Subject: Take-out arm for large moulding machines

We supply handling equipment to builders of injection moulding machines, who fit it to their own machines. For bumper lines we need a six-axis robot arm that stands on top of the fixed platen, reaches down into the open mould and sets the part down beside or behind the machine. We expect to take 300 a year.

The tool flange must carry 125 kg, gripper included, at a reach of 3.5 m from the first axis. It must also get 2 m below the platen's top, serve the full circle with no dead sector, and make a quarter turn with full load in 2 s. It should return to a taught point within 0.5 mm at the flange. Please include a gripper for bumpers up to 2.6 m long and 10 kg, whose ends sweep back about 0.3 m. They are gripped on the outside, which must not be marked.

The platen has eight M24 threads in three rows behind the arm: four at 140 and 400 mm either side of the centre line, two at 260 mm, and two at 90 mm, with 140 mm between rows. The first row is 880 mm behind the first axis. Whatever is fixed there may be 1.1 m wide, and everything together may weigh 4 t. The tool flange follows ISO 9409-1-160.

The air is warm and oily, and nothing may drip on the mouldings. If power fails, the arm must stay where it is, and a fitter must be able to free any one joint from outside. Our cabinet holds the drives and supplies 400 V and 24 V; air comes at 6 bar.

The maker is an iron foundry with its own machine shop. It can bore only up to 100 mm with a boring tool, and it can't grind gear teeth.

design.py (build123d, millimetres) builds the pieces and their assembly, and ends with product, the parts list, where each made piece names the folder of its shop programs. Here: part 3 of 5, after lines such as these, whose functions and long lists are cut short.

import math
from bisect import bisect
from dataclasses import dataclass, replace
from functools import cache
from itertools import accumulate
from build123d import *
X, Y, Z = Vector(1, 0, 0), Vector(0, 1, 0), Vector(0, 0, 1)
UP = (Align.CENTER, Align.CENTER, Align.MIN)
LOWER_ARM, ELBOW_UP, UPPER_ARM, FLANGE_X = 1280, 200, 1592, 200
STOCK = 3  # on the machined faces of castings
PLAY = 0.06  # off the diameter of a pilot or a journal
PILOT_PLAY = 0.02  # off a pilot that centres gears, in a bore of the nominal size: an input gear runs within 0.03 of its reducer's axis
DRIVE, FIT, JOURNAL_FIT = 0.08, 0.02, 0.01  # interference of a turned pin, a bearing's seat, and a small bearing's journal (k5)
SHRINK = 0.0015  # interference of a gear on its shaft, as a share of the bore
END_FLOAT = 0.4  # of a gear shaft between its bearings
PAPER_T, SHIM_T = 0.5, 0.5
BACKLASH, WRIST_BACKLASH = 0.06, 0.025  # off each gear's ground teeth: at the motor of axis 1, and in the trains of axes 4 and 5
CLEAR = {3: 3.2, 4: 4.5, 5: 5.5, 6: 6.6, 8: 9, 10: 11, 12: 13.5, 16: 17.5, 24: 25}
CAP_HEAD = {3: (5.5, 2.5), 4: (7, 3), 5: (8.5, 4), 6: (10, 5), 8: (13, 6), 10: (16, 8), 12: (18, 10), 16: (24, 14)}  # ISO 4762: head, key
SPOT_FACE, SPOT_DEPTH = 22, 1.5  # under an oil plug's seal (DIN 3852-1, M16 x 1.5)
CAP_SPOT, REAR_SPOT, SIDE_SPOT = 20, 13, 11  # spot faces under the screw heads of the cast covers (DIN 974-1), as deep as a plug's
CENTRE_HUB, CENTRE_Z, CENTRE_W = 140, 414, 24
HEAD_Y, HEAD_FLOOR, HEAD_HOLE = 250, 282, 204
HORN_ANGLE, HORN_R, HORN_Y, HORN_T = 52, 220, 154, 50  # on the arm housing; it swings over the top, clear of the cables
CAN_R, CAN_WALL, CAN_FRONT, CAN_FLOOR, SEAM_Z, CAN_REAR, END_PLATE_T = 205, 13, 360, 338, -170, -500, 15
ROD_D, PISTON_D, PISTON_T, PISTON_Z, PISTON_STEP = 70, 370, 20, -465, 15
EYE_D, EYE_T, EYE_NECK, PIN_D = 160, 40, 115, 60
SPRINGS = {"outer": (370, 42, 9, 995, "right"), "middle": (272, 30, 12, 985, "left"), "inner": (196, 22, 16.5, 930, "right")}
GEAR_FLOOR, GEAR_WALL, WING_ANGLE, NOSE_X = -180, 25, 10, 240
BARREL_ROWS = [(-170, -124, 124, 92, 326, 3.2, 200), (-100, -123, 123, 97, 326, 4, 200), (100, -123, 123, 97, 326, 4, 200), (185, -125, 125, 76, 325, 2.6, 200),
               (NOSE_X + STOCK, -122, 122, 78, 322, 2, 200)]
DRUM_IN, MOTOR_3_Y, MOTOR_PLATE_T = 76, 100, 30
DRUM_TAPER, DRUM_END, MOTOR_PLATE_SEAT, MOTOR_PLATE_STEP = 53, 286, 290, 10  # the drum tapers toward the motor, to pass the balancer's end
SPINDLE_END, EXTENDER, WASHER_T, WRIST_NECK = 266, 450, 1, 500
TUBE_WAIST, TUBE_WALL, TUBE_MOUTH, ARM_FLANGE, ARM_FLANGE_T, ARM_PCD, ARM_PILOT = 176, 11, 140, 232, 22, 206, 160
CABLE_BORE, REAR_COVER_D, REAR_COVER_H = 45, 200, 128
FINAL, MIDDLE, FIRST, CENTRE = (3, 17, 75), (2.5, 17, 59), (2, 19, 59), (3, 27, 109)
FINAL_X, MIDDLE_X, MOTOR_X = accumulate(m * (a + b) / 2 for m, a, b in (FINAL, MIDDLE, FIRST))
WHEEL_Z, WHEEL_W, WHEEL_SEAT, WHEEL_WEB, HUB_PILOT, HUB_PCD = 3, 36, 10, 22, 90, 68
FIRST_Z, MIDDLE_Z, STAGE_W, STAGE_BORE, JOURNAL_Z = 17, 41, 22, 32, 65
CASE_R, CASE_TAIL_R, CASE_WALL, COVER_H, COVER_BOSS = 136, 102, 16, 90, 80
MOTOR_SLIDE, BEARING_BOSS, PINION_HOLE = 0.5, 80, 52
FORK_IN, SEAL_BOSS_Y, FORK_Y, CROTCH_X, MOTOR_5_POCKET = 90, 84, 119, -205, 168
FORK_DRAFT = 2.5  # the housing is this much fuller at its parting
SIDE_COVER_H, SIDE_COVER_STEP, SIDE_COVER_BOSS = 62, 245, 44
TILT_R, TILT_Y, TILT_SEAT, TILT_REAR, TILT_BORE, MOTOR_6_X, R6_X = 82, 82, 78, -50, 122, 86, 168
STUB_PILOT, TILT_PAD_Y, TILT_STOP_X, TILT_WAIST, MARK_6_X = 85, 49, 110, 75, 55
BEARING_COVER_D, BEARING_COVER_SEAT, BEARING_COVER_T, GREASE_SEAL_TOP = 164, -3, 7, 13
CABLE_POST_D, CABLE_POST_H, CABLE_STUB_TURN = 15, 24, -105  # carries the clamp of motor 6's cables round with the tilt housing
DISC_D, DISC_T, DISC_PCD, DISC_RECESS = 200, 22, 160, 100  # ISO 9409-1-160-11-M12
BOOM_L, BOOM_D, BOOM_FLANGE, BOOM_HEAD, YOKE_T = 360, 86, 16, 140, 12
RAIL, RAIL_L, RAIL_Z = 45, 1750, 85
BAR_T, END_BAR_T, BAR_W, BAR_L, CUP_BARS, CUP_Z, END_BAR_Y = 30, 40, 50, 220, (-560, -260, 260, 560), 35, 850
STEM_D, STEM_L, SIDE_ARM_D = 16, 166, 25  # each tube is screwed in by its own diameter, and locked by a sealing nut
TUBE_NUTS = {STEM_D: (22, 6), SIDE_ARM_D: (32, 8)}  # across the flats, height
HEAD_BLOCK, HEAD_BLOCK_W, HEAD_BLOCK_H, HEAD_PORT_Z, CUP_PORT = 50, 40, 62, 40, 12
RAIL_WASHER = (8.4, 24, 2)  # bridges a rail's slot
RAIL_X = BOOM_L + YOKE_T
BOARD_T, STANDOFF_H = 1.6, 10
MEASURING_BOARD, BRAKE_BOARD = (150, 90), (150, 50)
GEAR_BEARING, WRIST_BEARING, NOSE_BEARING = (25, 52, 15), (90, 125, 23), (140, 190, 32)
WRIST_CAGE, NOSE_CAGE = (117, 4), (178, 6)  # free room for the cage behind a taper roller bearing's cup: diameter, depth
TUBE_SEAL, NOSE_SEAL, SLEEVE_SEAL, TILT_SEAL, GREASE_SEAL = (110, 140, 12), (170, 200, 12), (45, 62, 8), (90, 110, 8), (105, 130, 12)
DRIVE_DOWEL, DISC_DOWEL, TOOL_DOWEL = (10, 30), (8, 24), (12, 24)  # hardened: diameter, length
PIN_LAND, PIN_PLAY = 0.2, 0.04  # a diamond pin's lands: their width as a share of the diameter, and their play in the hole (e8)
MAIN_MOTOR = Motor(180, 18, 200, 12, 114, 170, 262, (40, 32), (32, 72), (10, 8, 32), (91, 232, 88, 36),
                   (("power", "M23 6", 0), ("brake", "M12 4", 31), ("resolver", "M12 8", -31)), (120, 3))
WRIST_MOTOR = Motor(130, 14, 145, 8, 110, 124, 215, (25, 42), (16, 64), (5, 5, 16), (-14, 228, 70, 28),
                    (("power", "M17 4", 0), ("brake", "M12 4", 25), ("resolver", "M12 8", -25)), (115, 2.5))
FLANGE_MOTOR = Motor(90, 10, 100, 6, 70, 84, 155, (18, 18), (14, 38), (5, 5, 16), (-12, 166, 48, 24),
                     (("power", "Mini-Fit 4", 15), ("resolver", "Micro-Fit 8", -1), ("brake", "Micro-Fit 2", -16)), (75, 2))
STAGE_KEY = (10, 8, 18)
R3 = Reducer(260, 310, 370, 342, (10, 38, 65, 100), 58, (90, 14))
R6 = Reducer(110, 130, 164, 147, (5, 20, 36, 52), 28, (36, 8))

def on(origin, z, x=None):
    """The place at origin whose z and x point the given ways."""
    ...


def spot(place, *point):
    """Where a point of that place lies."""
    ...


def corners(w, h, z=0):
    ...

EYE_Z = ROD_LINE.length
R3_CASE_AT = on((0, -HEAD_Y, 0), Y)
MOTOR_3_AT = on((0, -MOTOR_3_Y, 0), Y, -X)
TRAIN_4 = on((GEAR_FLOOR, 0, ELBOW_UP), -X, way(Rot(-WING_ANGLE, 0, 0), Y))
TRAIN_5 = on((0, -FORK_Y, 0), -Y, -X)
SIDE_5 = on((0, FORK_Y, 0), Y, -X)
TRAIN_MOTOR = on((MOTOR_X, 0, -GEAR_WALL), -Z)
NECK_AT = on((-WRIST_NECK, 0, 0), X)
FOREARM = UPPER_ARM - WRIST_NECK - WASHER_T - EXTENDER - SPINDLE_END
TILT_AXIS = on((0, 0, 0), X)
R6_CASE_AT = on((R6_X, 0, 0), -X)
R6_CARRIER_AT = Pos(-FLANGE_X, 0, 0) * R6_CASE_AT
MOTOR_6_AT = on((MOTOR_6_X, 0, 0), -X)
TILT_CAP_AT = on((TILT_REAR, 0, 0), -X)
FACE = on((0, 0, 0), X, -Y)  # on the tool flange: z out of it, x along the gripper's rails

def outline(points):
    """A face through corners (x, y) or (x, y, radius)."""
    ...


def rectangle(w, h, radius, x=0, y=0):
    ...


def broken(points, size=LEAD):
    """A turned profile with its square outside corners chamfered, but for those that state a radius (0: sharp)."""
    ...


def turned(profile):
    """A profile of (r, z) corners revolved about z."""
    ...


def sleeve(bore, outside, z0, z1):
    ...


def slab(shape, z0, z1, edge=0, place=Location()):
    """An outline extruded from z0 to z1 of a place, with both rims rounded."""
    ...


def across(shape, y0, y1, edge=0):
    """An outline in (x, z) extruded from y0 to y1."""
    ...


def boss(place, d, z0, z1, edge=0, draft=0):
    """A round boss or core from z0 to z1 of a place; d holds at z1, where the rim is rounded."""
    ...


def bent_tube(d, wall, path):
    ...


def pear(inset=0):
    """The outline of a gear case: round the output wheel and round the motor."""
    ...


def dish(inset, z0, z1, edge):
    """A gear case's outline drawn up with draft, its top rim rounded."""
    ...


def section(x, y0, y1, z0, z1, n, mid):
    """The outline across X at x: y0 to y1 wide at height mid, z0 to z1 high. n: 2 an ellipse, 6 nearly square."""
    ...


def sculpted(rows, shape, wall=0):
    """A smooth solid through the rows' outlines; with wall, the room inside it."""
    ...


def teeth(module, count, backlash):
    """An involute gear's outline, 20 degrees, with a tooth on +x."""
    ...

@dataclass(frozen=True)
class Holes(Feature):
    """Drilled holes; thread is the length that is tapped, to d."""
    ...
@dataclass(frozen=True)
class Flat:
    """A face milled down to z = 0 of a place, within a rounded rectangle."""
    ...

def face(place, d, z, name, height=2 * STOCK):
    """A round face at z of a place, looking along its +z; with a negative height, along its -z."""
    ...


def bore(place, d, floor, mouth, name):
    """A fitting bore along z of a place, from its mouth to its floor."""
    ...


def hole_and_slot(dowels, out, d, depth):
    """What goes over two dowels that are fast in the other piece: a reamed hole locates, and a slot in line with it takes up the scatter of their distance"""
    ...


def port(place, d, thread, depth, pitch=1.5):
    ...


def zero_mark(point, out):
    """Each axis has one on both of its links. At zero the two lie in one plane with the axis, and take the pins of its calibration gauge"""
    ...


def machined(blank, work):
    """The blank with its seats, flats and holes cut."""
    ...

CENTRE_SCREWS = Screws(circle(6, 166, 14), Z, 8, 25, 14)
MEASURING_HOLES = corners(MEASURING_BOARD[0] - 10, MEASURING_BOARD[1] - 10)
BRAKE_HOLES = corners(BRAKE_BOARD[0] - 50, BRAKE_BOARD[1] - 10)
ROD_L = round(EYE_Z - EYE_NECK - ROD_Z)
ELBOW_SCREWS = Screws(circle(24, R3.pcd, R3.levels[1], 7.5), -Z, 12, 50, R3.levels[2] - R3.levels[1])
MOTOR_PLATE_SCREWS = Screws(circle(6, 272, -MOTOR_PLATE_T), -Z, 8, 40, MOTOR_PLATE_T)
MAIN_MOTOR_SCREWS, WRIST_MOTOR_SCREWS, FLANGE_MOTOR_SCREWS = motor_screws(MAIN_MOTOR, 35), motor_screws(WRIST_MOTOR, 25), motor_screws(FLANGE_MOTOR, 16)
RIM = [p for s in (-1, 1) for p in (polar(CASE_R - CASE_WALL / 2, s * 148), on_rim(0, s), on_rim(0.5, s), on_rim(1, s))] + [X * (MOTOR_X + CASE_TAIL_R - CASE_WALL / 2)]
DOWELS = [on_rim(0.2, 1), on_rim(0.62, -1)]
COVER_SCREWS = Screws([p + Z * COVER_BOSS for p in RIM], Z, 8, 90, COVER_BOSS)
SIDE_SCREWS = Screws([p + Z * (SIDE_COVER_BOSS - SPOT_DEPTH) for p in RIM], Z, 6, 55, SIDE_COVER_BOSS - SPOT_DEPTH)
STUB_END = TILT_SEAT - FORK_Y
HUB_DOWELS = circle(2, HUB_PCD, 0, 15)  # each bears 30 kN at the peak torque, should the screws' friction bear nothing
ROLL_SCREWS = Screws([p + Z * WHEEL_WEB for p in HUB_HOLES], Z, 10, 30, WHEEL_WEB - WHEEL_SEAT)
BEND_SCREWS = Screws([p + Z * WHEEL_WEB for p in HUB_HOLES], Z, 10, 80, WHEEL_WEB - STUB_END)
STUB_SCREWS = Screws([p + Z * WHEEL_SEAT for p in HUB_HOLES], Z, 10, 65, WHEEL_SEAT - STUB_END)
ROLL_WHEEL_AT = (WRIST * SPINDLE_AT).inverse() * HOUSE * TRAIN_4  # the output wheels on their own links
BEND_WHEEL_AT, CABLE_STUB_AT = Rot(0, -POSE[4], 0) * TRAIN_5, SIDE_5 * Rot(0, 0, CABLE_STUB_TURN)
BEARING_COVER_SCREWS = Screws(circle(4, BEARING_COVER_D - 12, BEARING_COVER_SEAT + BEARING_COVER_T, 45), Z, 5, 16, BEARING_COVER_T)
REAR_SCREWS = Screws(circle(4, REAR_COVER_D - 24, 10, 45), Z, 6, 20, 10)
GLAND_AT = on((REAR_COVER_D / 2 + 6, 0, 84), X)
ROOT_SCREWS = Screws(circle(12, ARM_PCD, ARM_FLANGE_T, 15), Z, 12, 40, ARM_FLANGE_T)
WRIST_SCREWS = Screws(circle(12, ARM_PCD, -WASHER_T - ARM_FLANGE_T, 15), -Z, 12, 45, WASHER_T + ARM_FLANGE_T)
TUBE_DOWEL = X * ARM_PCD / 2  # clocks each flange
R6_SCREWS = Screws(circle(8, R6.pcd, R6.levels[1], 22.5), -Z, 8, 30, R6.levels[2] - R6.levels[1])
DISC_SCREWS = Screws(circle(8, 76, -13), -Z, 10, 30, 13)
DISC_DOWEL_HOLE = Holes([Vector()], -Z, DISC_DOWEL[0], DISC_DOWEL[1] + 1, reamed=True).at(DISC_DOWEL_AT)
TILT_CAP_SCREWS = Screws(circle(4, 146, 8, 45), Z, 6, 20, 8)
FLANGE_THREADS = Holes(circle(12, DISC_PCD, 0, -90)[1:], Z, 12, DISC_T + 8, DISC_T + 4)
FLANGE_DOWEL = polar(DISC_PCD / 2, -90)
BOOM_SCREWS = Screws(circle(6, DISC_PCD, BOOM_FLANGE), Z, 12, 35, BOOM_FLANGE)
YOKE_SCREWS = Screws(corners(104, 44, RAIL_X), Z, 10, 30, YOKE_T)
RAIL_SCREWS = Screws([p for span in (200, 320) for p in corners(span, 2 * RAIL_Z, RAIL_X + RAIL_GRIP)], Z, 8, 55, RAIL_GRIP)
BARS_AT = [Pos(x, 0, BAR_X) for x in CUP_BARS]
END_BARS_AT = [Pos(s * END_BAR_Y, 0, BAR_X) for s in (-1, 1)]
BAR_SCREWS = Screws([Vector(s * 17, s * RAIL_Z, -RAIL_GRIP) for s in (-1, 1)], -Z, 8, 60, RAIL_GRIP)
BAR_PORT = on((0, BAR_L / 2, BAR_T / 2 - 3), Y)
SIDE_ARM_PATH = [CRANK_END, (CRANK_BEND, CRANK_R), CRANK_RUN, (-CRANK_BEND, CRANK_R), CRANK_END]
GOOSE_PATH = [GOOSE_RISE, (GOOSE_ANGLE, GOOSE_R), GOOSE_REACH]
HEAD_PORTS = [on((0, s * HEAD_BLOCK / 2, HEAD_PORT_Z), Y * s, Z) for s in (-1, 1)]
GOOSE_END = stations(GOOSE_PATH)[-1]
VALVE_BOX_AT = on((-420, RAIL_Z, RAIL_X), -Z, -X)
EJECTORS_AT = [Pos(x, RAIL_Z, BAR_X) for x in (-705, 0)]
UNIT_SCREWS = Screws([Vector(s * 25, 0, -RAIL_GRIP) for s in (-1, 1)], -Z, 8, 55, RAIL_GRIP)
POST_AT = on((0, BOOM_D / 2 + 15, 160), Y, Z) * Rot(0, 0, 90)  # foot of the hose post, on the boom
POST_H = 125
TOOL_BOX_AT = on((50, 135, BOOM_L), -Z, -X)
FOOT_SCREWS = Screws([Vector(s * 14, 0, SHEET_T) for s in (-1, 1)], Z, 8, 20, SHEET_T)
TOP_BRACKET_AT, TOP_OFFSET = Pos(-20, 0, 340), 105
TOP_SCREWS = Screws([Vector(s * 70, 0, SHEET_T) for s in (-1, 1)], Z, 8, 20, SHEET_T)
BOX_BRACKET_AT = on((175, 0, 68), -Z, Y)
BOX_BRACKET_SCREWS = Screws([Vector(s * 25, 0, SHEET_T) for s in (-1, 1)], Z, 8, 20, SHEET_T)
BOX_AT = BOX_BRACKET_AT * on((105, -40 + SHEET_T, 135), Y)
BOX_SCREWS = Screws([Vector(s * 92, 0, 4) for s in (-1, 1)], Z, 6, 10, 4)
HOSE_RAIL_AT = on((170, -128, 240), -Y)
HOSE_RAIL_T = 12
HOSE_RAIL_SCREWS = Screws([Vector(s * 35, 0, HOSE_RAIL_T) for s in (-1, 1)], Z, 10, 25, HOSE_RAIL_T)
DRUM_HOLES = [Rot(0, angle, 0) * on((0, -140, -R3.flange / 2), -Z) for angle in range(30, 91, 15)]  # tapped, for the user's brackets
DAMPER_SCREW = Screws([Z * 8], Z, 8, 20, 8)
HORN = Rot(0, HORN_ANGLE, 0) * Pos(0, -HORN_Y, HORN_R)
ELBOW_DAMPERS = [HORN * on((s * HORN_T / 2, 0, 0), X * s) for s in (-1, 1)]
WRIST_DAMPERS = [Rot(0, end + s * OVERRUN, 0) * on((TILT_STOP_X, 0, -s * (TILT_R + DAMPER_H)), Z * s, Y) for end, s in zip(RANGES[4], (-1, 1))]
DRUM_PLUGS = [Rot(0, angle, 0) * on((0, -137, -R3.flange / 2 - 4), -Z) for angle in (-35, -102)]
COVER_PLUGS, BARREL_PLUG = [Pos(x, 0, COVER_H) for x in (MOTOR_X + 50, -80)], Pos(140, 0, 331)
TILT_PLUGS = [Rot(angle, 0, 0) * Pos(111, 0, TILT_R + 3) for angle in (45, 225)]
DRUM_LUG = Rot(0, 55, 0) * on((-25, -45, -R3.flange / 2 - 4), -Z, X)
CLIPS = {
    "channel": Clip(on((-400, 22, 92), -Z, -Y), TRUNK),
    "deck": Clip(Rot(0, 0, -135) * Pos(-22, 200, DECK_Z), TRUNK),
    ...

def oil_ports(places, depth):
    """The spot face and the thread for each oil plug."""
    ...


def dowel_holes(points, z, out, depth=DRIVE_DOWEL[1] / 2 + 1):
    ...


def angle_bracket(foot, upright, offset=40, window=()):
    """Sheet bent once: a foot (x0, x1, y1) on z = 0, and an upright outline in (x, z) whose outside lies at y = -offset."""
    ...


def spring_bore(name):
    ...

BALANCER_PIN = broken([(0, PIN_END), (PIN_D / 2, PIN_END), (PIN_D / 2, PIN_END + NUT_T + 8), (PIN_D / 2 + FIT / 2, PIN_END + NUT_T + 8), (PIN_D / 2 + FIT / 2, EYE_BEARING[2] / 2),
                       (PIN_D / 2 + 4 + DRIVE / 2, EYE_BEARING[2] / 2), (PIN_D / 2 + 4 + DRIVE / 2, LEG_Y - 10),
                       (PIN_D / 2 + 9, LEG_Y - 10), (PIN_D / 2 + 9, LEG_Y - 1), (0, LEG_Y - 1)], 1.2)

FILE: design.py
def make_balancer_pin():
    return turned(BALANCER_PIN)


def spring_seats(name):
    """Where a balancing spring bears on the piston and on the housing, along the balancer."""
    step = PISTON_STEP * list(SPRINGS).index(name)
    return EYE_Z - EYE_NECK - ROD_L - PISTON_STEP + step, CAN_FLOOR - step


def spring(name):
    """Coiled from peeled bar, preset to its solid length, and shot-peened by an outside shop before it is phosphated."""
    rear, front = spring_seats(name)
    return turned(sleeve(spring_bore(name), SPRINGS[name][0], 0, front - rear))


def make_outer_spring():
    return spring("outer")


def make_middle_spring():
    return spring("middle")


def make_inner_spring():
    return spring("inner")


# ---------------------------------------------------------------- arm housing and upper arm

TUBE_LINE = on((0, 0, ELBOW_UP), X)
NOSE_SEAT = NOSE_X - 18 - NOSE_BEARING[2]
STAGES_AT = [Pos(FINAL_X, 0, 0), Pos(MIDDLE_X, 0, 0)]
CASE_DOWELS = Holes(DOWELS, Z, 8, 12, reamed=True)
COVER_DOWEL, COVER_SLOT = hole_and_slot(DOWELS, -Z, CASE_DOWELS.d, CASE_DOWELS.depth)
COVER_SEAT = JOURNAL_Z + GEAR_BEARING[2] + END_FLOAT
CASE_FLAT = Flat(Pos((MOTOR_X + CASE_TAIL_R - CASE_R) / 2, 0, 0), MOTOR_X + CASE_R + CASE_TAIL_R + 30, 2 * CASE_R + 30, 2 * STOCK, "joint face")
CAGE_ROOM = face(Pos(), WRIST_CAGE[0], -WRIST_BEARING[2] - WRIST_CAGE[1], "room for the cage", WRIST_CAGE[1] + 1)
GEAR_FLOOR_WORK = [  # the same on the arm housing and on the wrist housing
    CASE_FLAT,
    bore(Pos(), WRIST_BEARING[1] - FIT, -WRIST_BEARING[2], 0, "output bearing"), CAGE_ROOM,
    *[face(place, GEAR_BEARING[1] - 8, -GEAR_BEARING[2] - 2, "relief", GEAR_BEARING[2] + 3) for place in STAGES_AT],
    *[bore(place, GEAR_BEARING[1] - FIT, -GEAR_BEARING[2], 0, "gear bearing") for place in STAGES_AT],
    Flat(TRAIN_MOTOR, WRIST_MOTOR.flange + 3, WRIST_MOTOR.flange + 3, STOCK + 1, "motor seat", 24),
    face(TRAIN_MOTOR, WRIST_MOTOR.spigot + 2 * MOTOR_SLIDE, -4.5, "motor recess", 5),
    COVER_SCREWS.tapped, WRIST_MOTOR_SCREWS.tapped.at(TRAIN_MOTOR),
]


@cache
def arm_housing_casting():
    rear, nose = WRIST_BEARING[1] / 2, NOSE_BEARING[1] / 2
    with BuildPart() as part:
        add(sculpted(BARREL_ROWS, section))
        # wing that carries the gears and the motor of axis 4
        add(slab(pear(), -32, STOCK, 2.5, TRAIN_4))
        add([TRAIN_4 * across([(100, -20, 6), (215, -20, 6), (215, -38, 6), (100, -120, 6)], y - 8, y + 8, 5) for y in (-70, 30)])
        add(slab(rectangle(WRIST_MOTOR.flange + 12, WRIST_MOTOR.flange + 12, 22), STOCK, 30, 3, TRAIN_4 * TRAIN_MOTOR), mode=Mode.SUBTRACT)
        add(boss(TRAIN_4 * TRAIN_MOTOR, PINION_HOLE, -40, 10), mode=Mode.SUBTRACT)
        # drum for reducer 3
        mouth, end = R3.levels[2] - STOCK, HEAD_Y - DRUM_IN
        add(R3_CASE_AT * turned([(0, mouth), (R3.flange / 2, mouth), (R3.flange / 2, end - DRUM_TAPER, 12), (DRUM_END / 2, end, 10), (0, end)]))
        add(HORN * across(rectangle(HORN_T, 112, 4, 0, -24), -28, 66, 3))
        # pads for brackets, clamps and the oil plugs
        add(slab(rectangle(200, 50, 12), -30, 0, 3, TOP_BRACKET_AT))
        add(slab(rectangle(84, 30, 10), -34, 0, 3, BOX_BRACKET_AT))
        add(slab(rectangle(104, 36, 10), -34, 0, 3, HOSE_RAIL_AT))
        add([boss(place, 32, -14, 0, 2) for place in (*DRUM_PLUGS, BARREL_PLUG)])
        add(slab(rectangle(56, 76, 10, 14, 24), -44, 0, 3, DRUM_LUG))
        add(boss(CLIPS["wing"].place, 22, -14, 0, 2))
        # rooms
        add(boss(R3_CASE_AT, R3.body - 2 * STOCK, 40, HEAD_Y - MOTOR_3_Y - MOTOR_PLATE_STEP - STOCK), mode=Mode.SUBTRACT)
        add(boss(R3_CASE_AT, MOTOR_PLATE_SEAT - 2 * STOCK, 40, HEAD_Y - MOTOR_3_Y - STOCK), mode=Mode.SUBTRACT)
        add(slab(rectangle(MAIN_MOTOR.flange + 6, MAIN_MOTOR.flange + 6, 24), -10, 40, place=MOTOR_3_AT), mode=Mode.SUBTRACT)
        add(TUBE_LINE * turned([(0, GEAR_FLOOR - 10), (rear - STOCK, GEAR_FLOOR - 10), (rear - STOCK, GEAR_FLOOR + 20), (rear - 7, GEAR_FLOOR + 20), (rear - 7, GEAR_FLOOR + 36, 4),
                                (86, GEAR_FLOOR + 46, 12), (86, NOSE_SEAT + STOCK), (nose - STOCK, NOSE_SEAT + STOCK), (nose - STOCK, NOSE_X + 10), (0, NOSE_X + 10)]), mode=Mode.SUBTRACT)
        add(slab(rectangle(186, 186, 55, 8, 10), GEAR_FLOOR + 52, 120, 14, TUBE_LINE), mode=Mode.SUBTRACT)
    return part.part


ARM_HOUSING_DOWELS = CASE_DOWELS.at(TRAIN_4)
ARM_HOUSING_WORK = [
    *[feature.at(TRAIN_4) for feature in GEAR_FLOOR_WORK], ARM_HOUSING_DOWELS,
    face(TUBE_LINE, 254, NOSE_X, "nose"),
    bore(TUBE_LINE, NOSE_SEAL[1], NOSE_X - NOSE_SEAL[2] - 1, NOSE_X, "seal"),
    bore(TUBE_LINE, NOSE_BEARING[1] - FIT, NOSE_SEAT, NOSE_X - NOSE_SEAL[2] - 1, "front bearing"),
    face(TUBE_LINE, NOSE_CAGE[0], NOSE_SEAT - NOSE_CAGE[1], "room for the cage", NOSE_CAGE[1] + 1),
    face(R3_CASE_AT, R3.flange + 6, R3.levels[2], "reducer 3", -2 * STOCK),
    bore(R3_CASE_AT, R3.body, HEAD_Y - MOTOR_3_Y - MOTOR_PLATE_STEP, R3.levels[2], "reducer 3"),
    face(R3_CASE_AT, MOTOR_PLATE_SEAT, HEAD_Y - MOTOR_3_Y, "motor plate", -MOTOR_PLATE_STEP - 1),
    ELBOW_SCREWS.tapped.at(R3_CASE_AT), MOTOR_PLATE_SCREWS.tapped.at(MOTOR_3_AT), *oil_ports(DRUM_PLUGS, 38), *oil_ports([BARREL_PLUG], 48),
    *[Holes([Vector()], Z, 10, 16, 12).at(place) for place in DRUM_HOLES],
    zero_mark((R3.flange / 2, -168, 0), X), zero_mark((NOSE_X - 10, 0, ELBOW_UP + 122), Z),
    TOP_SCREWS.tapped.at(TOP_BRACKET_AT), BOX_BRACKET_SCREWS.tapped.at(BOX_BRACKET_AT), HOSE_RAIL_SCREWS.tapped.at(HOSE_RAIL_AT),
    *[CLIPS[name].screw.tapped for name in ("drum", "wing")], *[DAMPER_SCREW.tapped.at(place) for place in ELBOW_DAMPERS],
]


def make_arm_housing():
    return machined(arm_housing_casting(), ARM_HOUSING_WORK)


MOTOR_PLATE = broken([*sleeve(MAIN_MOTOR.spigot, R3.body - PILOT_PLAY, -MOTOR_PLATE_T, -MOTOR_PLATE_STEP - 1)[:3], (MOTOR_PLATE_SEAT / 2 - 1, -MOTOR_PLATE_STEP - 1),
                      (MOTOR_PLATE_SEAT / 2 - 1, 0), (MAIN_MOTOR.spigot / 2, 0)])
MOTOR_PLATE_WORK = [MOTOR_PLATE_SCREWS.clear, MAIN_MOTOR_SCREWS.tapped]


def make_motor_plate():
    return machined(turned(MOTOR_PLATE), MOTOR_PLATE_WORK)


@cache
def gear_cover_casting():
    """One casting closes the gear cases of axes 4 and 5."""
    with BuildPart() as part:
        add(dish(0, -STOCK, COVER_H, 36))
        add([boss(Pos(p), 17, -STOCK, COVER_BOSS, 1.5, 1.2) for p in RIM])
        add([boss(Pos(p), 15.5, COVER_H + 5, COVER_BOSS, draft=6) for p in RIM], mode=Mode.SUBTRACT)
        add(dish(CASE_WALL, -STOCK - 1, COVER_H - 14, 22), mode=Mode.SUBTRACT)
        add([boss(place, BEARING_BOSS, COVER_H - 8, JOURNAL_Z + 1, 2, 8) for place in STAGES_AT])
        add([boss(Pos(p.X, p.Y, 0), 14, COVER_H - 8, COVER_H - 21, 2, 8) for p in REAR_SCREWS.points])  # keep the rear cover's threads blind
    return part.part


GEAR_COVER_WORK = [
    CASE_FLAT.at(Rot(180, 0, 0)),
    *[face(place, GEAR_BEARING[1] - 8, JOURNAL_Z + GEAR_BEARING[2] + 2, "relief", -GEAR_BEARING[2] - 2) for place in STAGES_AT],
    *[bore(place, GEAR_BEARING[1] - 2 * FIT, COVER_SEAT, JOURNAL_Z + 1, "gear bearing") for place in STAGES_AT],  # tighter in aluminium, which grows more
    COVER_SCREWS.clear, COVER_DOWEL, COVER_SLOT, *oil_ports(COVER_PLUGS[:1], 22),
]
WRIST_GEAR_COVER_WORK = [*GEAR_COVER_WORK, *oil_ports(COVER_PLUGS[1:], 22)]
ARM_GEAR_COVER_WORK = [
    *GEAR_COVER_WORK,
    face(Pos(), CABLE_BORE + 5, COVER_H + 1, "cable way", -16),
    bore(Pos(), SLEEVE_SEAL[1], COVER_H - 5, COVER_H - 14, "seal"),
    REAR_SCREWS.tapped.at(Pos(0, 0, COVER_H)),
]


def make_wrist_gear_cover():
    return machined(gear_cover_casting(), WRIST_GEAR_COVER_WORK)


def make_arm_gear_cover():
    return machined(gear_cover_casting(), ARM_GEAR_COVER_WORK)


@cache
def rear_cover_casting():
    r = REAR_COVER_D / 2
    with BuildPart() as room:
        add(boss(Pos(), 2 * r - 18, -10, REAR_COVER_H - 6, 10, 1.5))
        add([boss(Pos(p.X, p.Y, 0), 36, REAR_COVER_H, -12, draft=1.5) for p in REAR_SCREWS.points], mode=Mode.SUBTRACT)
    with BuildPart() as part:
        add(boss(Pos(), 2 * r - 6, -STOCK, REAR_COVER_H, 16, 1.5))
        add(boss(GLAND_AT, 42, -18, 0, 2))
        add(across([(r - 6, 2), (r + 22, 2, 3), (r + 22, 44, 16), (r - 6, 66)], -6, 6))  # rib under the cable's entry
        add(room.part, mode=Mode.SUBTRACT)
        add([boss(Pos(p.X * 1.04, p.Y * 1.04, 0), 26, REAR_COVER_H + 5, p.Z + SPOT_DEPTH, draft=1.5) for p in REAR_SCREWS.points], mode=Mode.SUBTRACT)
    return part.part


REAR_COVER_WORK = [face(Pos(), REAR_COVER_D + 10, PAPER_T, "rim", -2 * STOCK), REAR_SCREWS.spot_faces(REAR_SPOT), REAR_SCREWS.clear, port(GLAND_AT, 25, 20, 24)]


def make_rear_cover():
    return machined(rear_cover_casting(), REAR_COVER_WORK)


def paper_gasket(outside, inside, screws):
    with BuildPart() as part:
        with BuildSketch():
            add(outside)
            add(inside, mode=Mode.SUBTRACT)
            with Locations([(p.X, p.Y) for p in screws.points]):
                Circle(CLEAR[screws.d] / 2, mode=Mode.SUBTRACT)
        extrude(amount=PAPER_T)
    return part.part


def make_rear_gasket():
    return paper_gasket(Circle(REAR_COVER_D / 2), Circle(REAR_COVER_D / 2 - 20), REAR_SCREWS)


# The tubular shaft is split at the housing's nose into a spindle and a forearm, to fit between the lathe's centres
SPINDLE_REAR, HUB_SEAT = GEAR_FLOOR - WHEEL_SEAT, (HUB_PILOT + FIT) / 2
SPINDLE = broken([(CABLE_BORE / 2, SPINDLE_REAR), (HUB_SEAT, SPINDLE_REAR), (HUB_SEAT, GEAR_FLOOR + 30), (52, GEAR_FLOOR + 50), (52, NOSE_SEAT - 70),
                  (NOSE_BEARING[0] / 2 + FIT / 2, NOSE_SEAT - 6), (NOSE_BEARING[0] / 2 + FIT / 2, NOSE_SEAT + NOSE_BEARING[2]), (NOSE_SEAL[0] / 2 - 3.5, NOSE_SEAT + NOSE_BEARING[2]),
                  (NOSE_SEAL[0] / 2, NOSE_SEAT + NOSE_BEARING[2] + 6), (NOSE_SEAL[0] / 2, SPINDLE_END - ARM_FLANGE_T), (ARM_FLANGE / 2, SPINDLE_END - ARM_FLANGE_T),
                  (ARM_FLANGE / 2, SPINDLE_END), (ARM_PILOT / 2 - PLAY / 2, SPINDLE_END), (ARM_PILOT / 2 - PLAY / 2, SPINDLE_END + 6), (68, SPINDLE_END + 6, 0), (68, NOSE_X),
                  (54, NOSE_SEAT + 24), (54, NOSE_SEAT), (36, NOSE_SEAT - 66), (36, GEAR_FLOOR + 66), (CABLE_BORE / 2, GEAR_FLOOR + 30)])
SPINDLE_WORK = [ROLL_SCREWS.tapped.at(ROLL_WHEEL_AT), ROOT_SCREWS.through(ARM_FLANGE_T).at(Pos(0, 0, SPINDLE_END)), dowel_holes(HUB_DOWELS, WHEEL_SEAT, Z, 19).at(ROLL_WHEEL_AT),
                dowel_holes([TUBE_DOWEL], SPINDLE_END, Z), zero_mark((0, ARM_FLANGE / 2, SPINDLE_END - ARM_FLANGE_T / 2), Y)]


def arm_tube(length):
    """A flanged tube with a recess behind and a pilot in front."""
    waist, mouth, flange, t = TUBE_WAIST / 2, TUBE_MOUTH / 2, ARM_FLANGE / 2, ARM_FLANGE_T
    return broken([(ARM_PILOT / 2, 0), (flange, 0), (flange, t), (waist + 4, t), (waist + 4, t + 10), (waist, t + 40), (waist, length - t - 40), (waist + 4, length - t - 10),
                   (waist + 4, length - t), (flange, length - t), (flange, length), (ARM_PILOT / 2 - PLAY / 2, length), (ARM_PILOT / 2 - PLAY / 2, length + 6), (mouth, length + 6, 0),
                   (mouth, length - t), (waist - TUBE_WALL, length - t - 40), (waist - TUBE_WALL, t + 40), (mouth, t), (mouth, 7, 0), (ARM_PILOT / 2, 7)])


FOREARM_WORK = [ROOT_SCREWS.clear, ROOT_SCREWS.through(ARM_FLANGE_T).at(Pos(0, 0, FOREARM)), dowel_holes([TUBE_DOWEL], 0, -Z), dowel_holes([TUBE_DOWEL], FOREARM, Z)]
EXTENDER_WORK = [ROOT_SCREWS.clear, WRIST_SCREWS.clear.at(Pos(0, 0, EXTENDER + WASHER_T)), dowel_holes([TUBE_DOWEL], 0, -Z), dowel_holes([TUBE_DOWEL], EXTENDER, Z)]
PRELOAD_RING = broken(sleeve(HUB_PILOT + 0.2, 104, 0, 6.5 - SHIM_T), 0.4)
SLEEVE_R = (CABLE_BORE + DRIVE) / 2
CABLE_SLEEVE = broken([(19, -20), (SLEEVE_R, -20), (SLEEVE_R, COVER_H - 3), (SLEEVE_R - 1.75, COVER_H + 2), (19, COVER_H + 2)], 0.6)


def make_spindle():
    return machined(turned(SPINDLE), SPINDLE_WORK)


def make_forearm():
    return machined(turned(arm_tube(FOREARM)), FOREARM_WORK)


def make_extender():
    return machined(turned(arm_tube(EXTENDER)), EXTENDER_WORK)


def make_preload_ring():
    return turned(PRELOAD_RING)


def make_cable_sleeve():
    return turned(CABLE_SLEEVE)


def make_friction_washer():
    with BuildPart() as part:
        with BuildSketch(Plane.XY.offset(-WASHER_T)):
            Circle(ARM_FLANGE / 2 - 1)
            Circle(ARM_PILOT / 2 + 1, mode=Mode.SUBTRACT)
            with Locations([(p.X, p.Y) for p in (*WRIST_SCREWS.points, TUBE_DOWEL)]):
                Circle(CLEAR[12] / 2, mode=Mode.SUBTRACT)
        extrude(amount=WASHER_T)
    return part.part


# ---------------------------------------------------------------- gears
# All are hobbed with stock on their flanks and case-hardened. Bores and journals are ground here; a gear shop then grinds the flanks true to them (ISO 1328 class 5)

def tip(module, count):
    return module * (count + 2) / 2


def keyway_to(d, key):
    """How far a hub's keyway reaches from the axis (DIN 6885)."""
    return d / 2 + key[1] - key_depth(key) + 0.3


def key_depth(key):
    return {5: 3, 10: 5}[key[0]]


def key_place(d, key, z):
    """Where a key lies in its shaft, on the +x side."""
    return on((d / 2 - key_depth(key), 0, z), X, Z)


def key_shape(key, extra=0):
    with BuildPart() as part:
        with BuildSketch():
            SlotOverall(key[2], key[0])
        extrude(amount=key[1] + extra)
    return part.part


@dataclass(frozen=True)
class Gear:
    """A turned blank with teeth from z0 to z1, and a keyway in its bore or a key's pocket in its shaft."""
    profile: list
    module: float
    count: int
    z0: float
    z1: float
    keyway: tuple = ()  # bore, key
    pocket: float = 0  # height of the key's middle
    backlash: float = WRIST_BACKLASH


def gear(g):
    with BuildPart() as part:
        add(turned([(p[0] + (abs(p[0] - tip(g.module, g.count)) < 0.01), p[1]) for p in g.profile]))
        with BuildSketch(Plane.XY.offset(g.z0)):
            Circle(tip(g.module, g.count) + 2)
            add(teeth(g.module, g.count, g.backlash), mode=Mode.SUBTRACT)
        extrude(amount=g.z1 - g.z0, mode=Mode.SUBTRACT)
        if g.keyway:
            Box(keyway_to(*g.keyway), g.keyway[1][0], 200, align=(Align.MIN, Align.CENTER, Align.CENTER), mode=Mode.SUBTRACT)
    return part.part


def rim(module, count, z0, z1):
    """The two square corners of a blank's toothed rim."""
    return [(tip(module, count), z0, 0), (tip(module, count), z1, 0)]


def shrunk(d):
    """The bore of a gear that is warmed and slid onto a shaft of d."""
    return round(d * (1 - SHRINK), 2)


def keyed_wheel(module, count, shaft, key):
    d = shrunk(shaft)
    return Gear(broken([(d / 2, 0), *rim(module, count, 0, STAGE_W), (d / 2, STAGE_W)]), module, count, 0, STAGE_W, (d, key))


def pinion_shaft(stage, z0, z1, key_z):
    journal, seat = GEAR_BEARING[0] / 2 + JOURNAL_FIT / 2, STAGE_BORE / 2
    profile = [(0, -GEAR_BEARING[2]), (journal, -GEAR_BEARING[2]), (journal, 0), (seat, 0), (seat, z0), *rim(*stage[:2], z0, z1), (seat, z1), (seat, JOURNAL_Z),
               (journal, JOURNAL_Z), (journal, JOURNAL_Z + GEAR_BEARING[2]), (0, JOURNAL_Z + GEAR_BEARING[2])]
    return Gear(broken(profile), *stage[:2], z0, z1, pocket=key_z)


WHEEL_TOP = WHEEL_Z + WHEEL_W
OUTPUT_WHEEL = Gear(broken([(CABLE_BORE / 2 + 1, WHEEL_SEAT), (HUB_PILOT / 2 + PLAY / 2, WHEEL_SEAT), (HUB_PILOT / 2 + PLAY / 2, 6.5), (56, 6.5), (56, WHEEL_Z),
                            *rim(FINAL[0], FINAL[2], WHEEL_Z, WHEEL_TOP), (95, WHEEL_TOP), (88, WHEEL_WEB), (CABLE_BORE / 2 + 1, WHEEL_WEB)]), FINAL[0], FINAL[2], WHEEL_Z, WHEEL_TOP)
FINAL_SHAFT = pinion_shaft(FINAL, WHEEL_Z - 1, MIDDLE_Z, MIDDLE_Z + STAGE_W / 2 + 1)
MIDDLE_SHAFT = pinion_shaft(MIDDLE, FIRST_Z + STAGE_W, JOURNAL_Z - 1, FIRST_Z + STAGE_W / 2 - 1)
MIDDLE_WHEEL = keyed_wheel(MIDDLE[0], MIDDLE[2], STAGE_BORE, STAGE_KEY)
FIRST_WHEEL = keyed_wheel(FIRST[0], FIRST[2], STAGE_BORE, STAGE_KEY)
MOTOR_PINION = keyed_wheel(*FIRST[:2], WRIST_MOTOR.shaft[0], WRIST_MOTOR.key)
CENTRE_WHEEL = Gear(broken([(CENTRE_HUB / 2, 0), *rim(CENTRE[0], CENTRE[2], 0, CENTRE_W), (146, CENTRE_W), (140, 14), (CENTRE_HUB / 2, 14)]),
                    CENTRE[0], CENTRE[2], 0, CENTRE_W, backlash=BACKLASH)
PINION_BORE = shrunk(MAIN_MOTOR.shaft[0])
BASE_PINION = Gear(broken([(PINION_BORE / 2, 0), *rim(*CENTRE[:2], 0, CENTRE_W + 2), (28, CENTRE_W + 2), (28, 40), (PINION_BORE / 2, 40)]),
                   *CENTRE[:2], 0, CENTRE_W + 2, (PINION_BORE, MAIN_MOTOR.key), backlash=BACKLASH)
WHEEL_DOWELS = dowel_holes(HUB_DOWELS, WHEEL_WEB, Z, WHEEL_WEB - WHEEL_SEAT + 1)


def make_output_wheel():
    return machined(gear(OUTPUT_WHEEL), [ROLL_SCREWS.clear, WHEEL_DOWELS])


def keyed_shaft(g):
    with BuildPart() as part:
        add(gear(g))
        add(key_place(STAGE_BORE, STAGE_KEY, g.pocket) * key_shape(STAGE_KEY), mode=Mode.SUBTRACT)
    return part.part


def make_final_shaft():
    return keyed_shaft(FINAL_SHAFT)


def make_middle_shaft():
    return keyed_shaft(MIDDLE_SHAFT)


def make_middle_wheel():
    return gear(MIDDLE_WHEEL)


def make_first_wheel():
    return gear(FIRST_WHEEL)


def make_motor_pinion():
    return gear(MOTOR_PINION)


def make_centre_wheel():
    return machined(gear(CENTRE_WHEEL), [CENTRE_SCREWS.clear])


def make_base_pinion():
    return gear(BASE_PINION)

# ---------------------------------------------------------------- wrist

@cache
def wrist_housing_casting():
    with BuildPart() as part:
        loft([TRAIN_5 * Pos(0, 0, z) * pear(inset) for z, inset in ((-2 * FORK_Y - STOCK, 0), (-FORK_Y, -FORK_DRAFT), (STOCK, 0))], ruled=True)
        add(NECK_AT * turned([(0, -STOCK), (ARM_FLANGE / 2, -STOCK), (ARM_FLANGE / 2, 34, 12), (108, 56, 30), (113, 190, 300), (117, 300), (0, 300)]))
        # fork
        add(slab(rectangle(400, 2 * FORK_IN, 30, CROTCH_X + 200), -200, 200), mode=Mode.SUBTRACT)
        add([boss(side, TILT_SEAL[1] + 22, FORK_IN - FORK_Y + 2, SEAL_BOSS_Y - FORK_Y, 2, 20) for side in (TRAIN_5, SIDE_5)])
        add(boss(TRAIN_5, TILT_SEAL[1] - 2 * STOCK, -2 * FORK_Y - 10, 10), mode=Mode.SUBTRACT)
        near, far = ([(p.X, p.Z, 3) for place, s in zip(WRIST_DAMPERS, (1, -1)) for p in [spot(place, 0, s * y, 0)]] for y in (-32, 34))
        add(across([near[0], far[0], (CROTCH_X - 6, 0.7 * far[0][1]), (CROTCH_X - 6, 0.7 * far[1][1]), far[1], near[1]], -28, 28))  # carries the dampers
        # room for motor 5 and the cables
        add(slab(rectangle(MOTOR_5_POCKET, MOTOR_5_POCKET, 50), STOCK, 2 * FORK_Y, 5, TRAIN_5 * TRAIN_MOTOR), mode=Mode.SUBTRACT)
        add(boss(TRAIN_5 * TRAIN_MOTOR, PINION_HOLE, -40, 10), mode=Mode.SUBTRACT)
        add(NECK_AT * turned([(0, -10), (72, -10), (72, 30, 10), (93, 62, 10), (94, 170), (0, 170)]), mode=Mode.SUBTRACT)
    return part.part


WRIST_HOUSING_CLAMPS = [Holes([p for p in RIM if p.X < -CROTCH_X], Z, SIDE_SCREWS.tapped.drill, FORK_Y - FORK_IN + 2).at(side) for side in (TRAIN_5, SIDE_5)]
WRIST_HOUSING_DOWELS = CASE_DOWELS.at(TRAIN_5)
WRIST_HOUSING_WORK = [
    *[feature.at(TRAIN_5) for feature in GEAR_FLOOR_WORK], WRIST_HOUSING_DOWELS,
    CASE_FLAT.at(SIDE_5),
    bore(SIDE_5, BEARING_COVER_D, BEARING_COVER_SEAT, 0, "bearing cover"), BEARING_COVER_SCREWS.tapped.at(SIDE_5),
    bore(SIDE_5, WRIST_BEARING[1] - FIT, -WRIST_BEARING[2], BEARING_COVER_SEAT, "bearing"), CAGE_ROOM.at(SIDE_5),
    *[bore(side, TILT_SEAL[1], SEAL_BOSS_Y - FORK_Y - 1, -WRIST_BEARING[2] - WRIST_CAGE[1], "seal") for side in (TRAIN_5, SIDE_5)],
    face(NECK_AT, ARM_FLANGE + 6, 0, "neck", -2 * STOCK),
    bore(NECK_AT, ARM_PILOT, 7, 0, "pilot"),
    *WRIST_HOUSING_CLAMPS, SIDE_SCREWS.tapped.at(SIDE_5), WRIST_SCREWS.tapped.at(NECK_AT), CLIPS["wrist"].screw.tapped,
    dowel_holes([TUBE_DOWEL], 0, -Z).at(NECK_AT), *[DAMPER_SCREW.tapped.at(place) for place in WRIST_DAMPERS], zero_mark((0, (FORK_IN + FORK_Y) / 2, CASE_R), Z),
]


def make_wrist_housing():
    return machined(wrist_housing_casting(), WRIST_HOUSING_WORK)


@cache
def side_cover_casting():
    """Hides the plugs of motor 5 and the cable loop of motor 6; it steps down behind the loop."""
    def step(drop):
        return across([(SIDE_COVER_STEP - drop, 90), (SIDE_COVER_STEP + 14 - drop, SIDE_COVER_H - 12 - drop, 5), (500, SIDE_COVER_H - 16 - drop), (500, 90)], -200, 200)

    with BuildPart() as room:
        add(dish(7, -STOCK - 1, SIDE_COVER_H - 6, 30))
        add(step(6), mode=Mode.SUBTRACT)
        add([boss(Pos(p), 19, SIDE_COVER_H, -10, draft=1.5) for p in RIM], mode=Mode.SUBTRACT)
    with BuildPart() as part:
        add(dish(0, -STOCK, SIDE_COVER_H, 36))
        add(step(0), mode=Mode.SUBTRACT)
        add([boss(Pos(p), 16, -STOCK, SIDE_COVER_BOSS, 1.5, 1.5) for p in RIM])
        add([boss(Pos(p), 12, SIDE_COVER_H + 5, SIDE_COVER_BOSS, draft=3) for p in RIM], mode=Mode.SUBTRACT)
        add(room.part, mode=Mode.SUBTRACT)
    return part.part


SIDE_COVER_WORK = [CASE_FLAT.at(Pos(0, 0, PAPER_T) * Rot(180, 0, 0)), SIDE_SCREWS.spot_faces(SIDE_SPOT), SIDE_SCREWS.clear]


def make_side_cover():
    return machined(side_cover_casting(), SIDE_COVER_WORK)


def make_side_gasket():
    return paper_gasket(pear(), pear(CASE_WALL - 1), SIDE_SCREWS)


TILT_FRONT = R6_X - R6.levels[2]
TILT_SIDES = [on((0, 0, 0), Y * s) for s in (-1, 1)]


@cache
def tilt_housing_room():
    with BuildPart() as room:
        add(TILT_AXIS * turned([(0, TILT_REAR - 10), (TILT_BORE / 2, TILT_REAR - 10), (TILT_BORE / 2, MOTOR_6_X - STOCK), (FLANGE_MOTOR.spigot / 2 - STOCK, MOTOR_6_X - STOCK),
                                (FLANGE_MOTOR.spigot / 2 - STOCK, MOTOR_6_X + 16), (R6.body / 2 - 6, MOTOR_6_X + 16, 3), (R6.body / 2 - STOCK, TILT_FRONT + 10), (0, TILT_FRONT + 10)]))
        add(boss(TILT_SIDES[0], HUB_PILOT - 4, TILT_Y, TILT_PAD_Y, 3, 3), mode=Mode.SUBTRACT)  # a pad keeps the threads on the oil side blind
        add(boss(TILT_SIDES[1], CABLE_BORE + 1, 30, 100))
    return room.part


@cache
def tilt_housing_casting():
    with BuildPart() as part:
        add(TILT_AXIS * turned([(0, TILT_REAR - STOCK), (TILT_R - 1, TILT_REAR - STOCK), (TILT_R - 1, TILT_REAR + 20, 10), (TILT_WAIST, TILT_REAR + 32, 10), (TILT_WAIST, 70, 20),
                                (TILT_R, 90, 20), (TILT_R, TILT_FRONT + STOCK), (0, TILT_FRONT + STOCK)]))
        add([boss(side, HUB_PILOT + 9, 30, TILT_Y + STOCK, draft=1.5) for side in TILT_SIDES])
        add([boss(place, 26, -7, 0, 1.5, 47) for place in TILT_PLUGS])
        add(tilt_housing_room(), mode=Mode.SUBTRACT)
    return part.part


TILT_HOUSING_WORK = [
    face(TILT_AXIS, 2 * TILT_R + 6, TILT_FRONT, "reducer 6"),
    bore(TILT_AXIS, R6.body, R6_X - R6.levels[3] - 1, TILT_FRONT, "reducer 6"),
    bore(TILT_AXIS, FLANGE_MOTOR.spigot, MOTOR_6_X - STOCK - 1, MOTOR_6_X + 16, "motor 6"),
    face(TILT_CAP_AT, 2 * TILT_R + 6, 0, "cap"),
    Flat(MOTOR_6_AT, FLANGE_MOTOR.flange + 2, FLANGE_MOTOR.flange + 2, STOCK + 1, "motor 6", 16),
    *[face(side, HUB_PILOT + 16, TILT_Y, "stub boss") for side in TILT_SIDES],
    *[bore(side, STUB_PILOT, TILT_SEAT, TILT_Y, "stub") for side in TILT_SIDES],
    R6_SCREWS.tapped.at(R6_CASE_AT), TILT_CAP_SCREWS.tapped.at(TILT_CAP_AT),
    replace(BEND_SCREWS.tapped, thread=19.5, depth=22).at(BEND_WHEEL_AT),
    replace(STUB_SCREWS.tapped, thread=16.5).at(CABLE_STUB_AT),
]
TILT_HOUSING_HOLES = [FLANGE_MOTOR_SCREWS.tapped.at(MOTOR_6_AT), *oil_ports(TILT_PLUGS, 27), dowel_holes(HUB_DOWELS, STUB_END, Z).at(BEND_WHEEL_AT),
                      *[zero_mark((x, 0, TILT_WAIST), Z) for x in (0, MARK_6_X)]]  # of axes 5 and 6: on top, in the open between the fork's cheeks


def make_tilt_housing():
    return machined(tilt_housing_casting(), TILT_HOUSING_WORK + TILT_HOUSING_HOLES)


TILT_CAP = broken([(TILT_BORE / 2 - 3, PAPER_T), (TILT_R - 1, PAPER_T), (TILT_R - 1, 8), (65, 8), (58, 46), (50, 52), (0, 52), (0, 46), (46, 46), (53, 41)])  # over the plugs of motor 6
COLLAR_R = GREASE_SEAL[0] / 2
STUB_SHAFT = broken([(CABLE_BORE / 2, STUB_END), ((STUB_PILOT - PLAY) / 2, STUB_END), ((STUB_PILOT - PLAY) / 2, STUB_END + 4.5), (HUB_SEAT, STUB_END + 9.5), (HUB_SEAT, SHIM_T),
                     (COLLAR_R, SHIM_T, 0), (COLLAR_R, 4), (COLLAR_R - 1, 6), (HUB_SEAT, 6), (HUB_SEAT, WHEEL_SEAT), (CABLE_BORE / 2, WHEEL_SEAT)])
STUB_DOWELS = dowel_holes(HUB_DOWELS, WHEEL_SEAT, Z, WHEEL_SEAT - STUB_END + 1)
COVER_BORE_R, COVER_FLANGE_Z = GREASE_SEAL[1] / 2, BEARING_COVER_SEAT + BEARING_COVER_T
BEARING_COVER = broken([(COVER_BORE_R, BEARING_COVER_SEAT), ((BEARING_COVER_D - PLAY) / 2, BEARING_COVER_SEAT), ((BEARING_COVER_D - PLAY) / 2, COVER_FLANGE_Z), (COVER_BORE_R + 5, COVER_FLANGE_Z),
                        (COVER_BORE_R + 5, GREASE_SEAL_TOP + 2), (COLLAR_R + 2, GREASE_SEAL_TOP + 2), (COLLAR_R + 2, GREASE_SEAL_TOP), (COVER_BORE_R, GREASE_SEAL_TOP)], 0.5)
POST_PIN_R = (DRIVE_DOWEL[0] + FIT) / 2  # pressed into a dowel hole of the stub shaft
CABLE_POST = broken([(0, -20), (POST_PIN_R, -20), (POST_PIN_R, 0), (CABLE_POST_D / 2, 0), (CABLE_POST_D / 2, CABLE_POST_H), (0, CABLE_POST_H)], 0.5)
CABLE_POST_WORK = [CLIPS["carrier"].screw.tapped]
DISC_BACK = R6_X - FLANGE_X
TURNING_DISC = broken([(12, DISC_BACK - 4), (22 - PLAY / 2, DISC_BACK - 4), (22 - PLAY / 2, DISC_BACK), (R6.carrier / 2, DISC_BACK), (R6.carrier / 2 + 8, -DISC_T), (DISC_D / 2, -DISC_T),
                       (DISC_D / 2, 0), (DISC_RECESS / 2, 0), (DISC_RECESS / 2, DISC_BACK + DISC_SCREWS.grip), (12, DISC_BACK + DISC_SCREWS.grip)])
TURNING_DISC_WORK = [FLANGE_THREADS, Holes([FLANGE_DOWEL], Z, 12, 14, reamed=True),
                     *[holes.at(R6_CARRIER_AT).seen(FACE) for holes in (DISC_SCREWS.clear, replace(DISC_DOWEL_HOLE, depth=DISC_SCREWS.grip + 1))]]
DISC_MARK = zero_mark((0, -DISC_D / 2, -DISC_T / 2), -Y)


def make_tilt_cap():
    return machined(turned(TILT_CAP), [TILT_CAP_SCREWS.clear])


def make_tilt_gasket():
    return paper_gasket(Circle(TILT_R - 1), Circle(TILT_BORE / 2), TILT_CAP_SCREWS)


def make_bearing_cover():
    return machined(turned(BEARING_COVER), [BEARING_COVER_SCREWS.clear])


def make_cable_post():
    return machined(turned(CABLE_POST), CABLE_POST_WORK)


def make_stub_shaft():
    return machined(turned(STUB_SHAFT), [STUB_SCREWS.clear, STUB_DOWELS])


def make_turning_disc():
    return machined(turned(TURNING_DISC), [*TURNING_DISC_WORK, DISC_MARK])


# ---------------------------------------------------------------- brackets of the hose pack

TOP_BRACKET = ((-230, 100, 25), [(100, 30, 8), (220, 45, 12), (220, 110, 12), (-150, 130, 20), (-230, 100, 20)], TOP_OFFSET, rectangle(190, 30, 8, -85, 88))
BOX_BRACKET = ((-42, 42, 16), [(42, 40, 8), (215, 70, 12), (215, 195, 12), (-42, 195, 12)])
HOSE_POST = ((-28, 28, 16), [(28, 50, 30), (-12, POST_H, 8), (-58, POST_H, 8), (-28, 50, 30)])
HOSE_RAIL = [(-55, 24, 10), (-55, -24, 10), (120, -24, 100), (530, -105, 20), (645, -105, 10), (645, -55, 10), (130, 24, 100)]
TOP_BRACKET_WORK = [TOP_SCREWS.clear, CLIPS["top"].screw.tapped]
BOX_BRACKET_WORK = [BOX_BRACKET_SCREWS.clear, BOX_SCREWS.tapped.at(BOX_AT).seen(BOX_BRACKET_AT)]
HOSE_POST_WORK = [FOOT_SCREWS.clear, CLIPS["post"].screw.tapped]
HOSE_RAIL_WORK = [HOSE_RAIL_SCREWS.clear, *[CLIPS[name].screw.through(HOSE_RAIL_T) for name in ("rail up", "rail down")]]


def make_top_bracket():
    return machined(angle_bracket(*TOP_BRACKET), TOP_BRACKET_WORK)


def make_box_bracket():
    return machined(angle_bracket(*BOX_BRACKET), BOX_BRACKET_WORK)


def make_hose_post():
    return machined(angle_bracket(*HOSE_POST), HOSE_POST_WORK)


def make_hose_rail():
    return machined(slab(HOSE_RAIL, 0, HOSE_RAIL_T), HOSE_RAIL_WORK)


# ---------------------------------------------------------------- gripper

BOOM = broken([(BOOM_D / 2 - 9, -6, 0), (DISC_RECESS / 2 - PLAY / 2, -6), (DISC_RECESS / 2 - PLAY / 2, 0), (DISC_D / 2 - 4, 0), (DISC_D / 2 - 4, BOOM_FLANGE, 0), (64, BOOM_FLANGE),
               (64, BOOM_FLANGE + 8), (BOOM_D / 2, BOOM_FLANGE + 30), (BOOM_D / 2, BOOM_L - 36), (BOOM_HEAD / 2, BOOM_L - 22), (BOOM_HEAD / 2, BOOM_L), (BOOM_D / 2 - 9, BOOM_L, 0)])
BOOM_WORK = [BOOM_SCREWS.clear, YOKE_SCREWS.tapped, Holes([FLANGE_DOWEL], -Z, 12, BOOM_FLANGE + 2, reamed=True), FOOT_SCREWS.tapped.at(POST_AT)]


def boom_pad():
    return boss(POST_AT, 46, -24, 0, 2, 3) - boss(Pos(), BOOM_D - 12, 0, BOOM_L)


def make_boom():
    with BuildPart() as part:
        add(turned(BOOM))
        add(boom_pad())
    return machined(part.part, BOOM_WORK)


YOKE = [(-180, -RAIL_Z - RAIL / 2, 14), (180, -RAIL_Z - RAIL / 2, 14), (180, 170, 14), (-70, 170, 14), (-180, RAIL_Z + RAIL / 2, 14)]
YOKE_WORK = [YOKE_SCREWS.clear, RAIL_SCREWS.through(YOKE_T), BOX_SCREWS.through(YOKE_T).at(TOOL_BOX_AT),
             Holes([p + Z * RAIL_WASHER[2] for p in UNIT_SCREWS.at(EJECTORS_AT[1]).points], Z, RAIL_WASHER[1] + 1, YOKE_T + 1)]


def make_yoke_plate():
    return machined(slab(YOKE, BOOM_L, RAIL_X), YOKE_WORK)


# 45 x 45 profile with four 10 mm slots and hollow corners
RAIL_VOIDS = [rectangle(8.5, 8.5, 0, p.X, p.Y) for p in corners(32.5, 32.5)]
RAIL_SIDE = [(RAIL / 2, 2 - RAIL / 2), (RAIL / 2, -5), (RAIL / 2 - 5, -5), (RAIL / 2 - 5, -10), (RAIL / 2 - 8, -10), (RAIL / 2 - 13, -5)]
RAIL_SECTION = [tuple(spot(Rot(0, 0, turn), x, y, 0))[:2] for turn in range(0, 360, 90) for x, y in RAIL_SIDE + [(x, -y) for x, y in RAIL_SIDE[::-1]]]
RAIL_HOLES = sorted({s * abs(round(p.X)) for s in (-1, 1) for p in RAIL_SCREWS.points + [spot(place, q) for place in BARS_AT + END_BARS_AT for q in BAR_SCREWS.points]
                     + [spot(place, q) for place in [VALVE_BOX_AT, *EJECTORS_AT] for q in UNIT_SCREWS.points]})
RAIL_WORK = [Holes([(x, 0, RAIL / 2) for x in RAIL_HOLES], Z, CLEAR[8], RAIL)]


def make_gripper_rail():
    return machined(slab(outline(RAIL_SECTION) - [outline(void) for void in RAIL_VOIDS], -RAIL_L / 2, RAIL_L / 2, place=on((0, 0, 0), X)), RAIL_WORK)


def bar_work(outlets, d, t):
    """A bar is its own manifold: a gallery from the hose's fitting down to the outlets."""
    gallery = Holes([Z * -58], Z, 9, BAR_L / 2 - min(outlets) - 58).at(BAR_PORT)
    return [port(BAR_PORT, 16, 14, 60), gallery, *[port(Pos(0, y, t), d, d + 2.5, d + 4.5) for y in outlets], BAR_SCREWS.tapped]


CUP_BAR_WORK, END_BAR_WORK = bar_work((-CUP_Z, CUP_Z), STEM_D, BAR_T), bar_work((CUP_Z,), SIDE_ARM_D, END_BAR_T)
HEAD_BLOCK_WORK = [port(Rot(180, 0, 0), SIDE_ARM_D, SIDE_ARM_D + 3, HEAD_PORT_Z - 2), *[port(place, STEM_D, STEM_D + 3, STEM_D + 6) for place in HEAD_PORTS],
                   port(Pos(0, 0, HEAD_BLOCK_H), 10, CUP_PORT, 22, 1)]


def bar(w, length, t):
    with BuildPart() as part:
        Box(w, length, t, align=UP)
    return part.part


def make_cup_bar():
    return machined(bar(BAR_W, BAR_L, BAR_T), CUP_BAR_WORK)


def make_end_bar():
    return machined(bar(BAR_W, BAR_L, END_BAR_T), END_BAR_WORK)


def make_head_block():
    return machined(bar(HEAD_BLOCK_W, HEAD_BLOCK, HEAD_BLOCK_H), HEAD_BLOCK_WORK)


STEM_WALL, SIDE_ARM_WALL = 3.5, 4


def tube_thread(d):
    return d + TUBE_NUTS[d][1] + 4


def make_cup_stem():
    with BuildPart() as part:
        add(turned(sleeve(STEM_D - 2 * STEM_WALL, STEM_D, 0, STEM_L)))
        add(boss(Pos(0, 0, STEM_L), 10, -CUP_PORT, 0), mode=Mode.SUBTRACT)
    return part.part


def make_side_arm():
    return bent_tube(SIDE_ARM_D, SIDE_ARM_WALL, SIDE_ARM_PATH)


def make_gooseneck():
    with BuildPart() as part:
        add(bent_tube(STEM_D, STEM_WALL, GOOSE_PATH))
        add(boss(GOOSE_END, 10, -CUP_PORT, 0), mode=Mode.SUBTRACT)
    return part.part


# ---------------------------------------------------------------- boards

def board(size, holes):
    with BuildPart() as part:
        with BuildSketch():
            Rectangle(*size)
            with Locations(holes):
                Circle(CLEAR[3] / 2, mode=Mode.SUBTRACT)
        extrude(amount=BOARD_T)
    return part.part


def make_measuring_board():
    return board(MEASURING_BOARD, MEASURING_HOLES)


def make_brake_board():
    return board(BRAKE_BOARD, BRAKE_HOLES)


# ---------------------------------------------------------------- bought units, to their catalogue sizes

@cache
def cap_screw(d, length):
    head, key = CAP_HEAD[d]
    with BuildPart() as part:
        add(turned([(0, -length), (d / 2, -length), (d / 2, 0), (head / 2, 0), (head / 2, 0.9 * d), (head / 2 - 0.1 * d, d), (0, d)]))
        with BuildSketch(Plane.XY.offset(d)):
            RegularPolygon(key / 2, 6, major_radius=False)
        extrude(amount=-0.55 * d, mode=Mode.SUBTRACT)
    return part.part


def hexagon(flats, z0, z1, *rounds, hole=0):
    """A hexagon with round lengths (d, z0, z1) on its axis."""
    with BuildPart() as part:
        with BuildSketch(Plane.XY.offset(z0)):
            RegularPolygon(flats / 2, 6, major_radius=False)
        extrude(amount=z1 - z0)
        for d, a, b in rounds:
            add(boss(Pos(), d, a, b))
        if hole:
            Cylinder(hole / 2, 200, mode=Mode.SUBTRACT)
    return part.part


def dowel(d, length):
    """ISO 2338, m6."""
    return turned(broken([(0, 0), (d / 2 + 0.006, 0), (d / 2 + 0.006, length), (0, length)]))


def diamond_pin(d, length):
    """A dowel that clocks a piece beside its pilot. The upper half is relieved to two lands, so that it leaves room along x, toward the pilot"""
    land, r = PIN_LAND * d / 2, d / 2
    with BuildPart() as part:
        add(dowel(d, length))
        add(turned(sleeve(d - PIN_PLAY, 2 * d, length / 2, length)), mode=Mode.SUBTRACT)
        for s in (-1, 1):
            relief = [(s * land, r), (s * 0.8 * r, 0), (s * land, -r), (s * d, -r), (s * d, r)]
            add(slab(relief, length / 2, length), mode=Mode.SUBTRACT)
    return part.part


def o_ring(inside, cord):
    with BuildPart() as part:
        Torus((inside + cord) / 2, cord / 2)
    return part.part
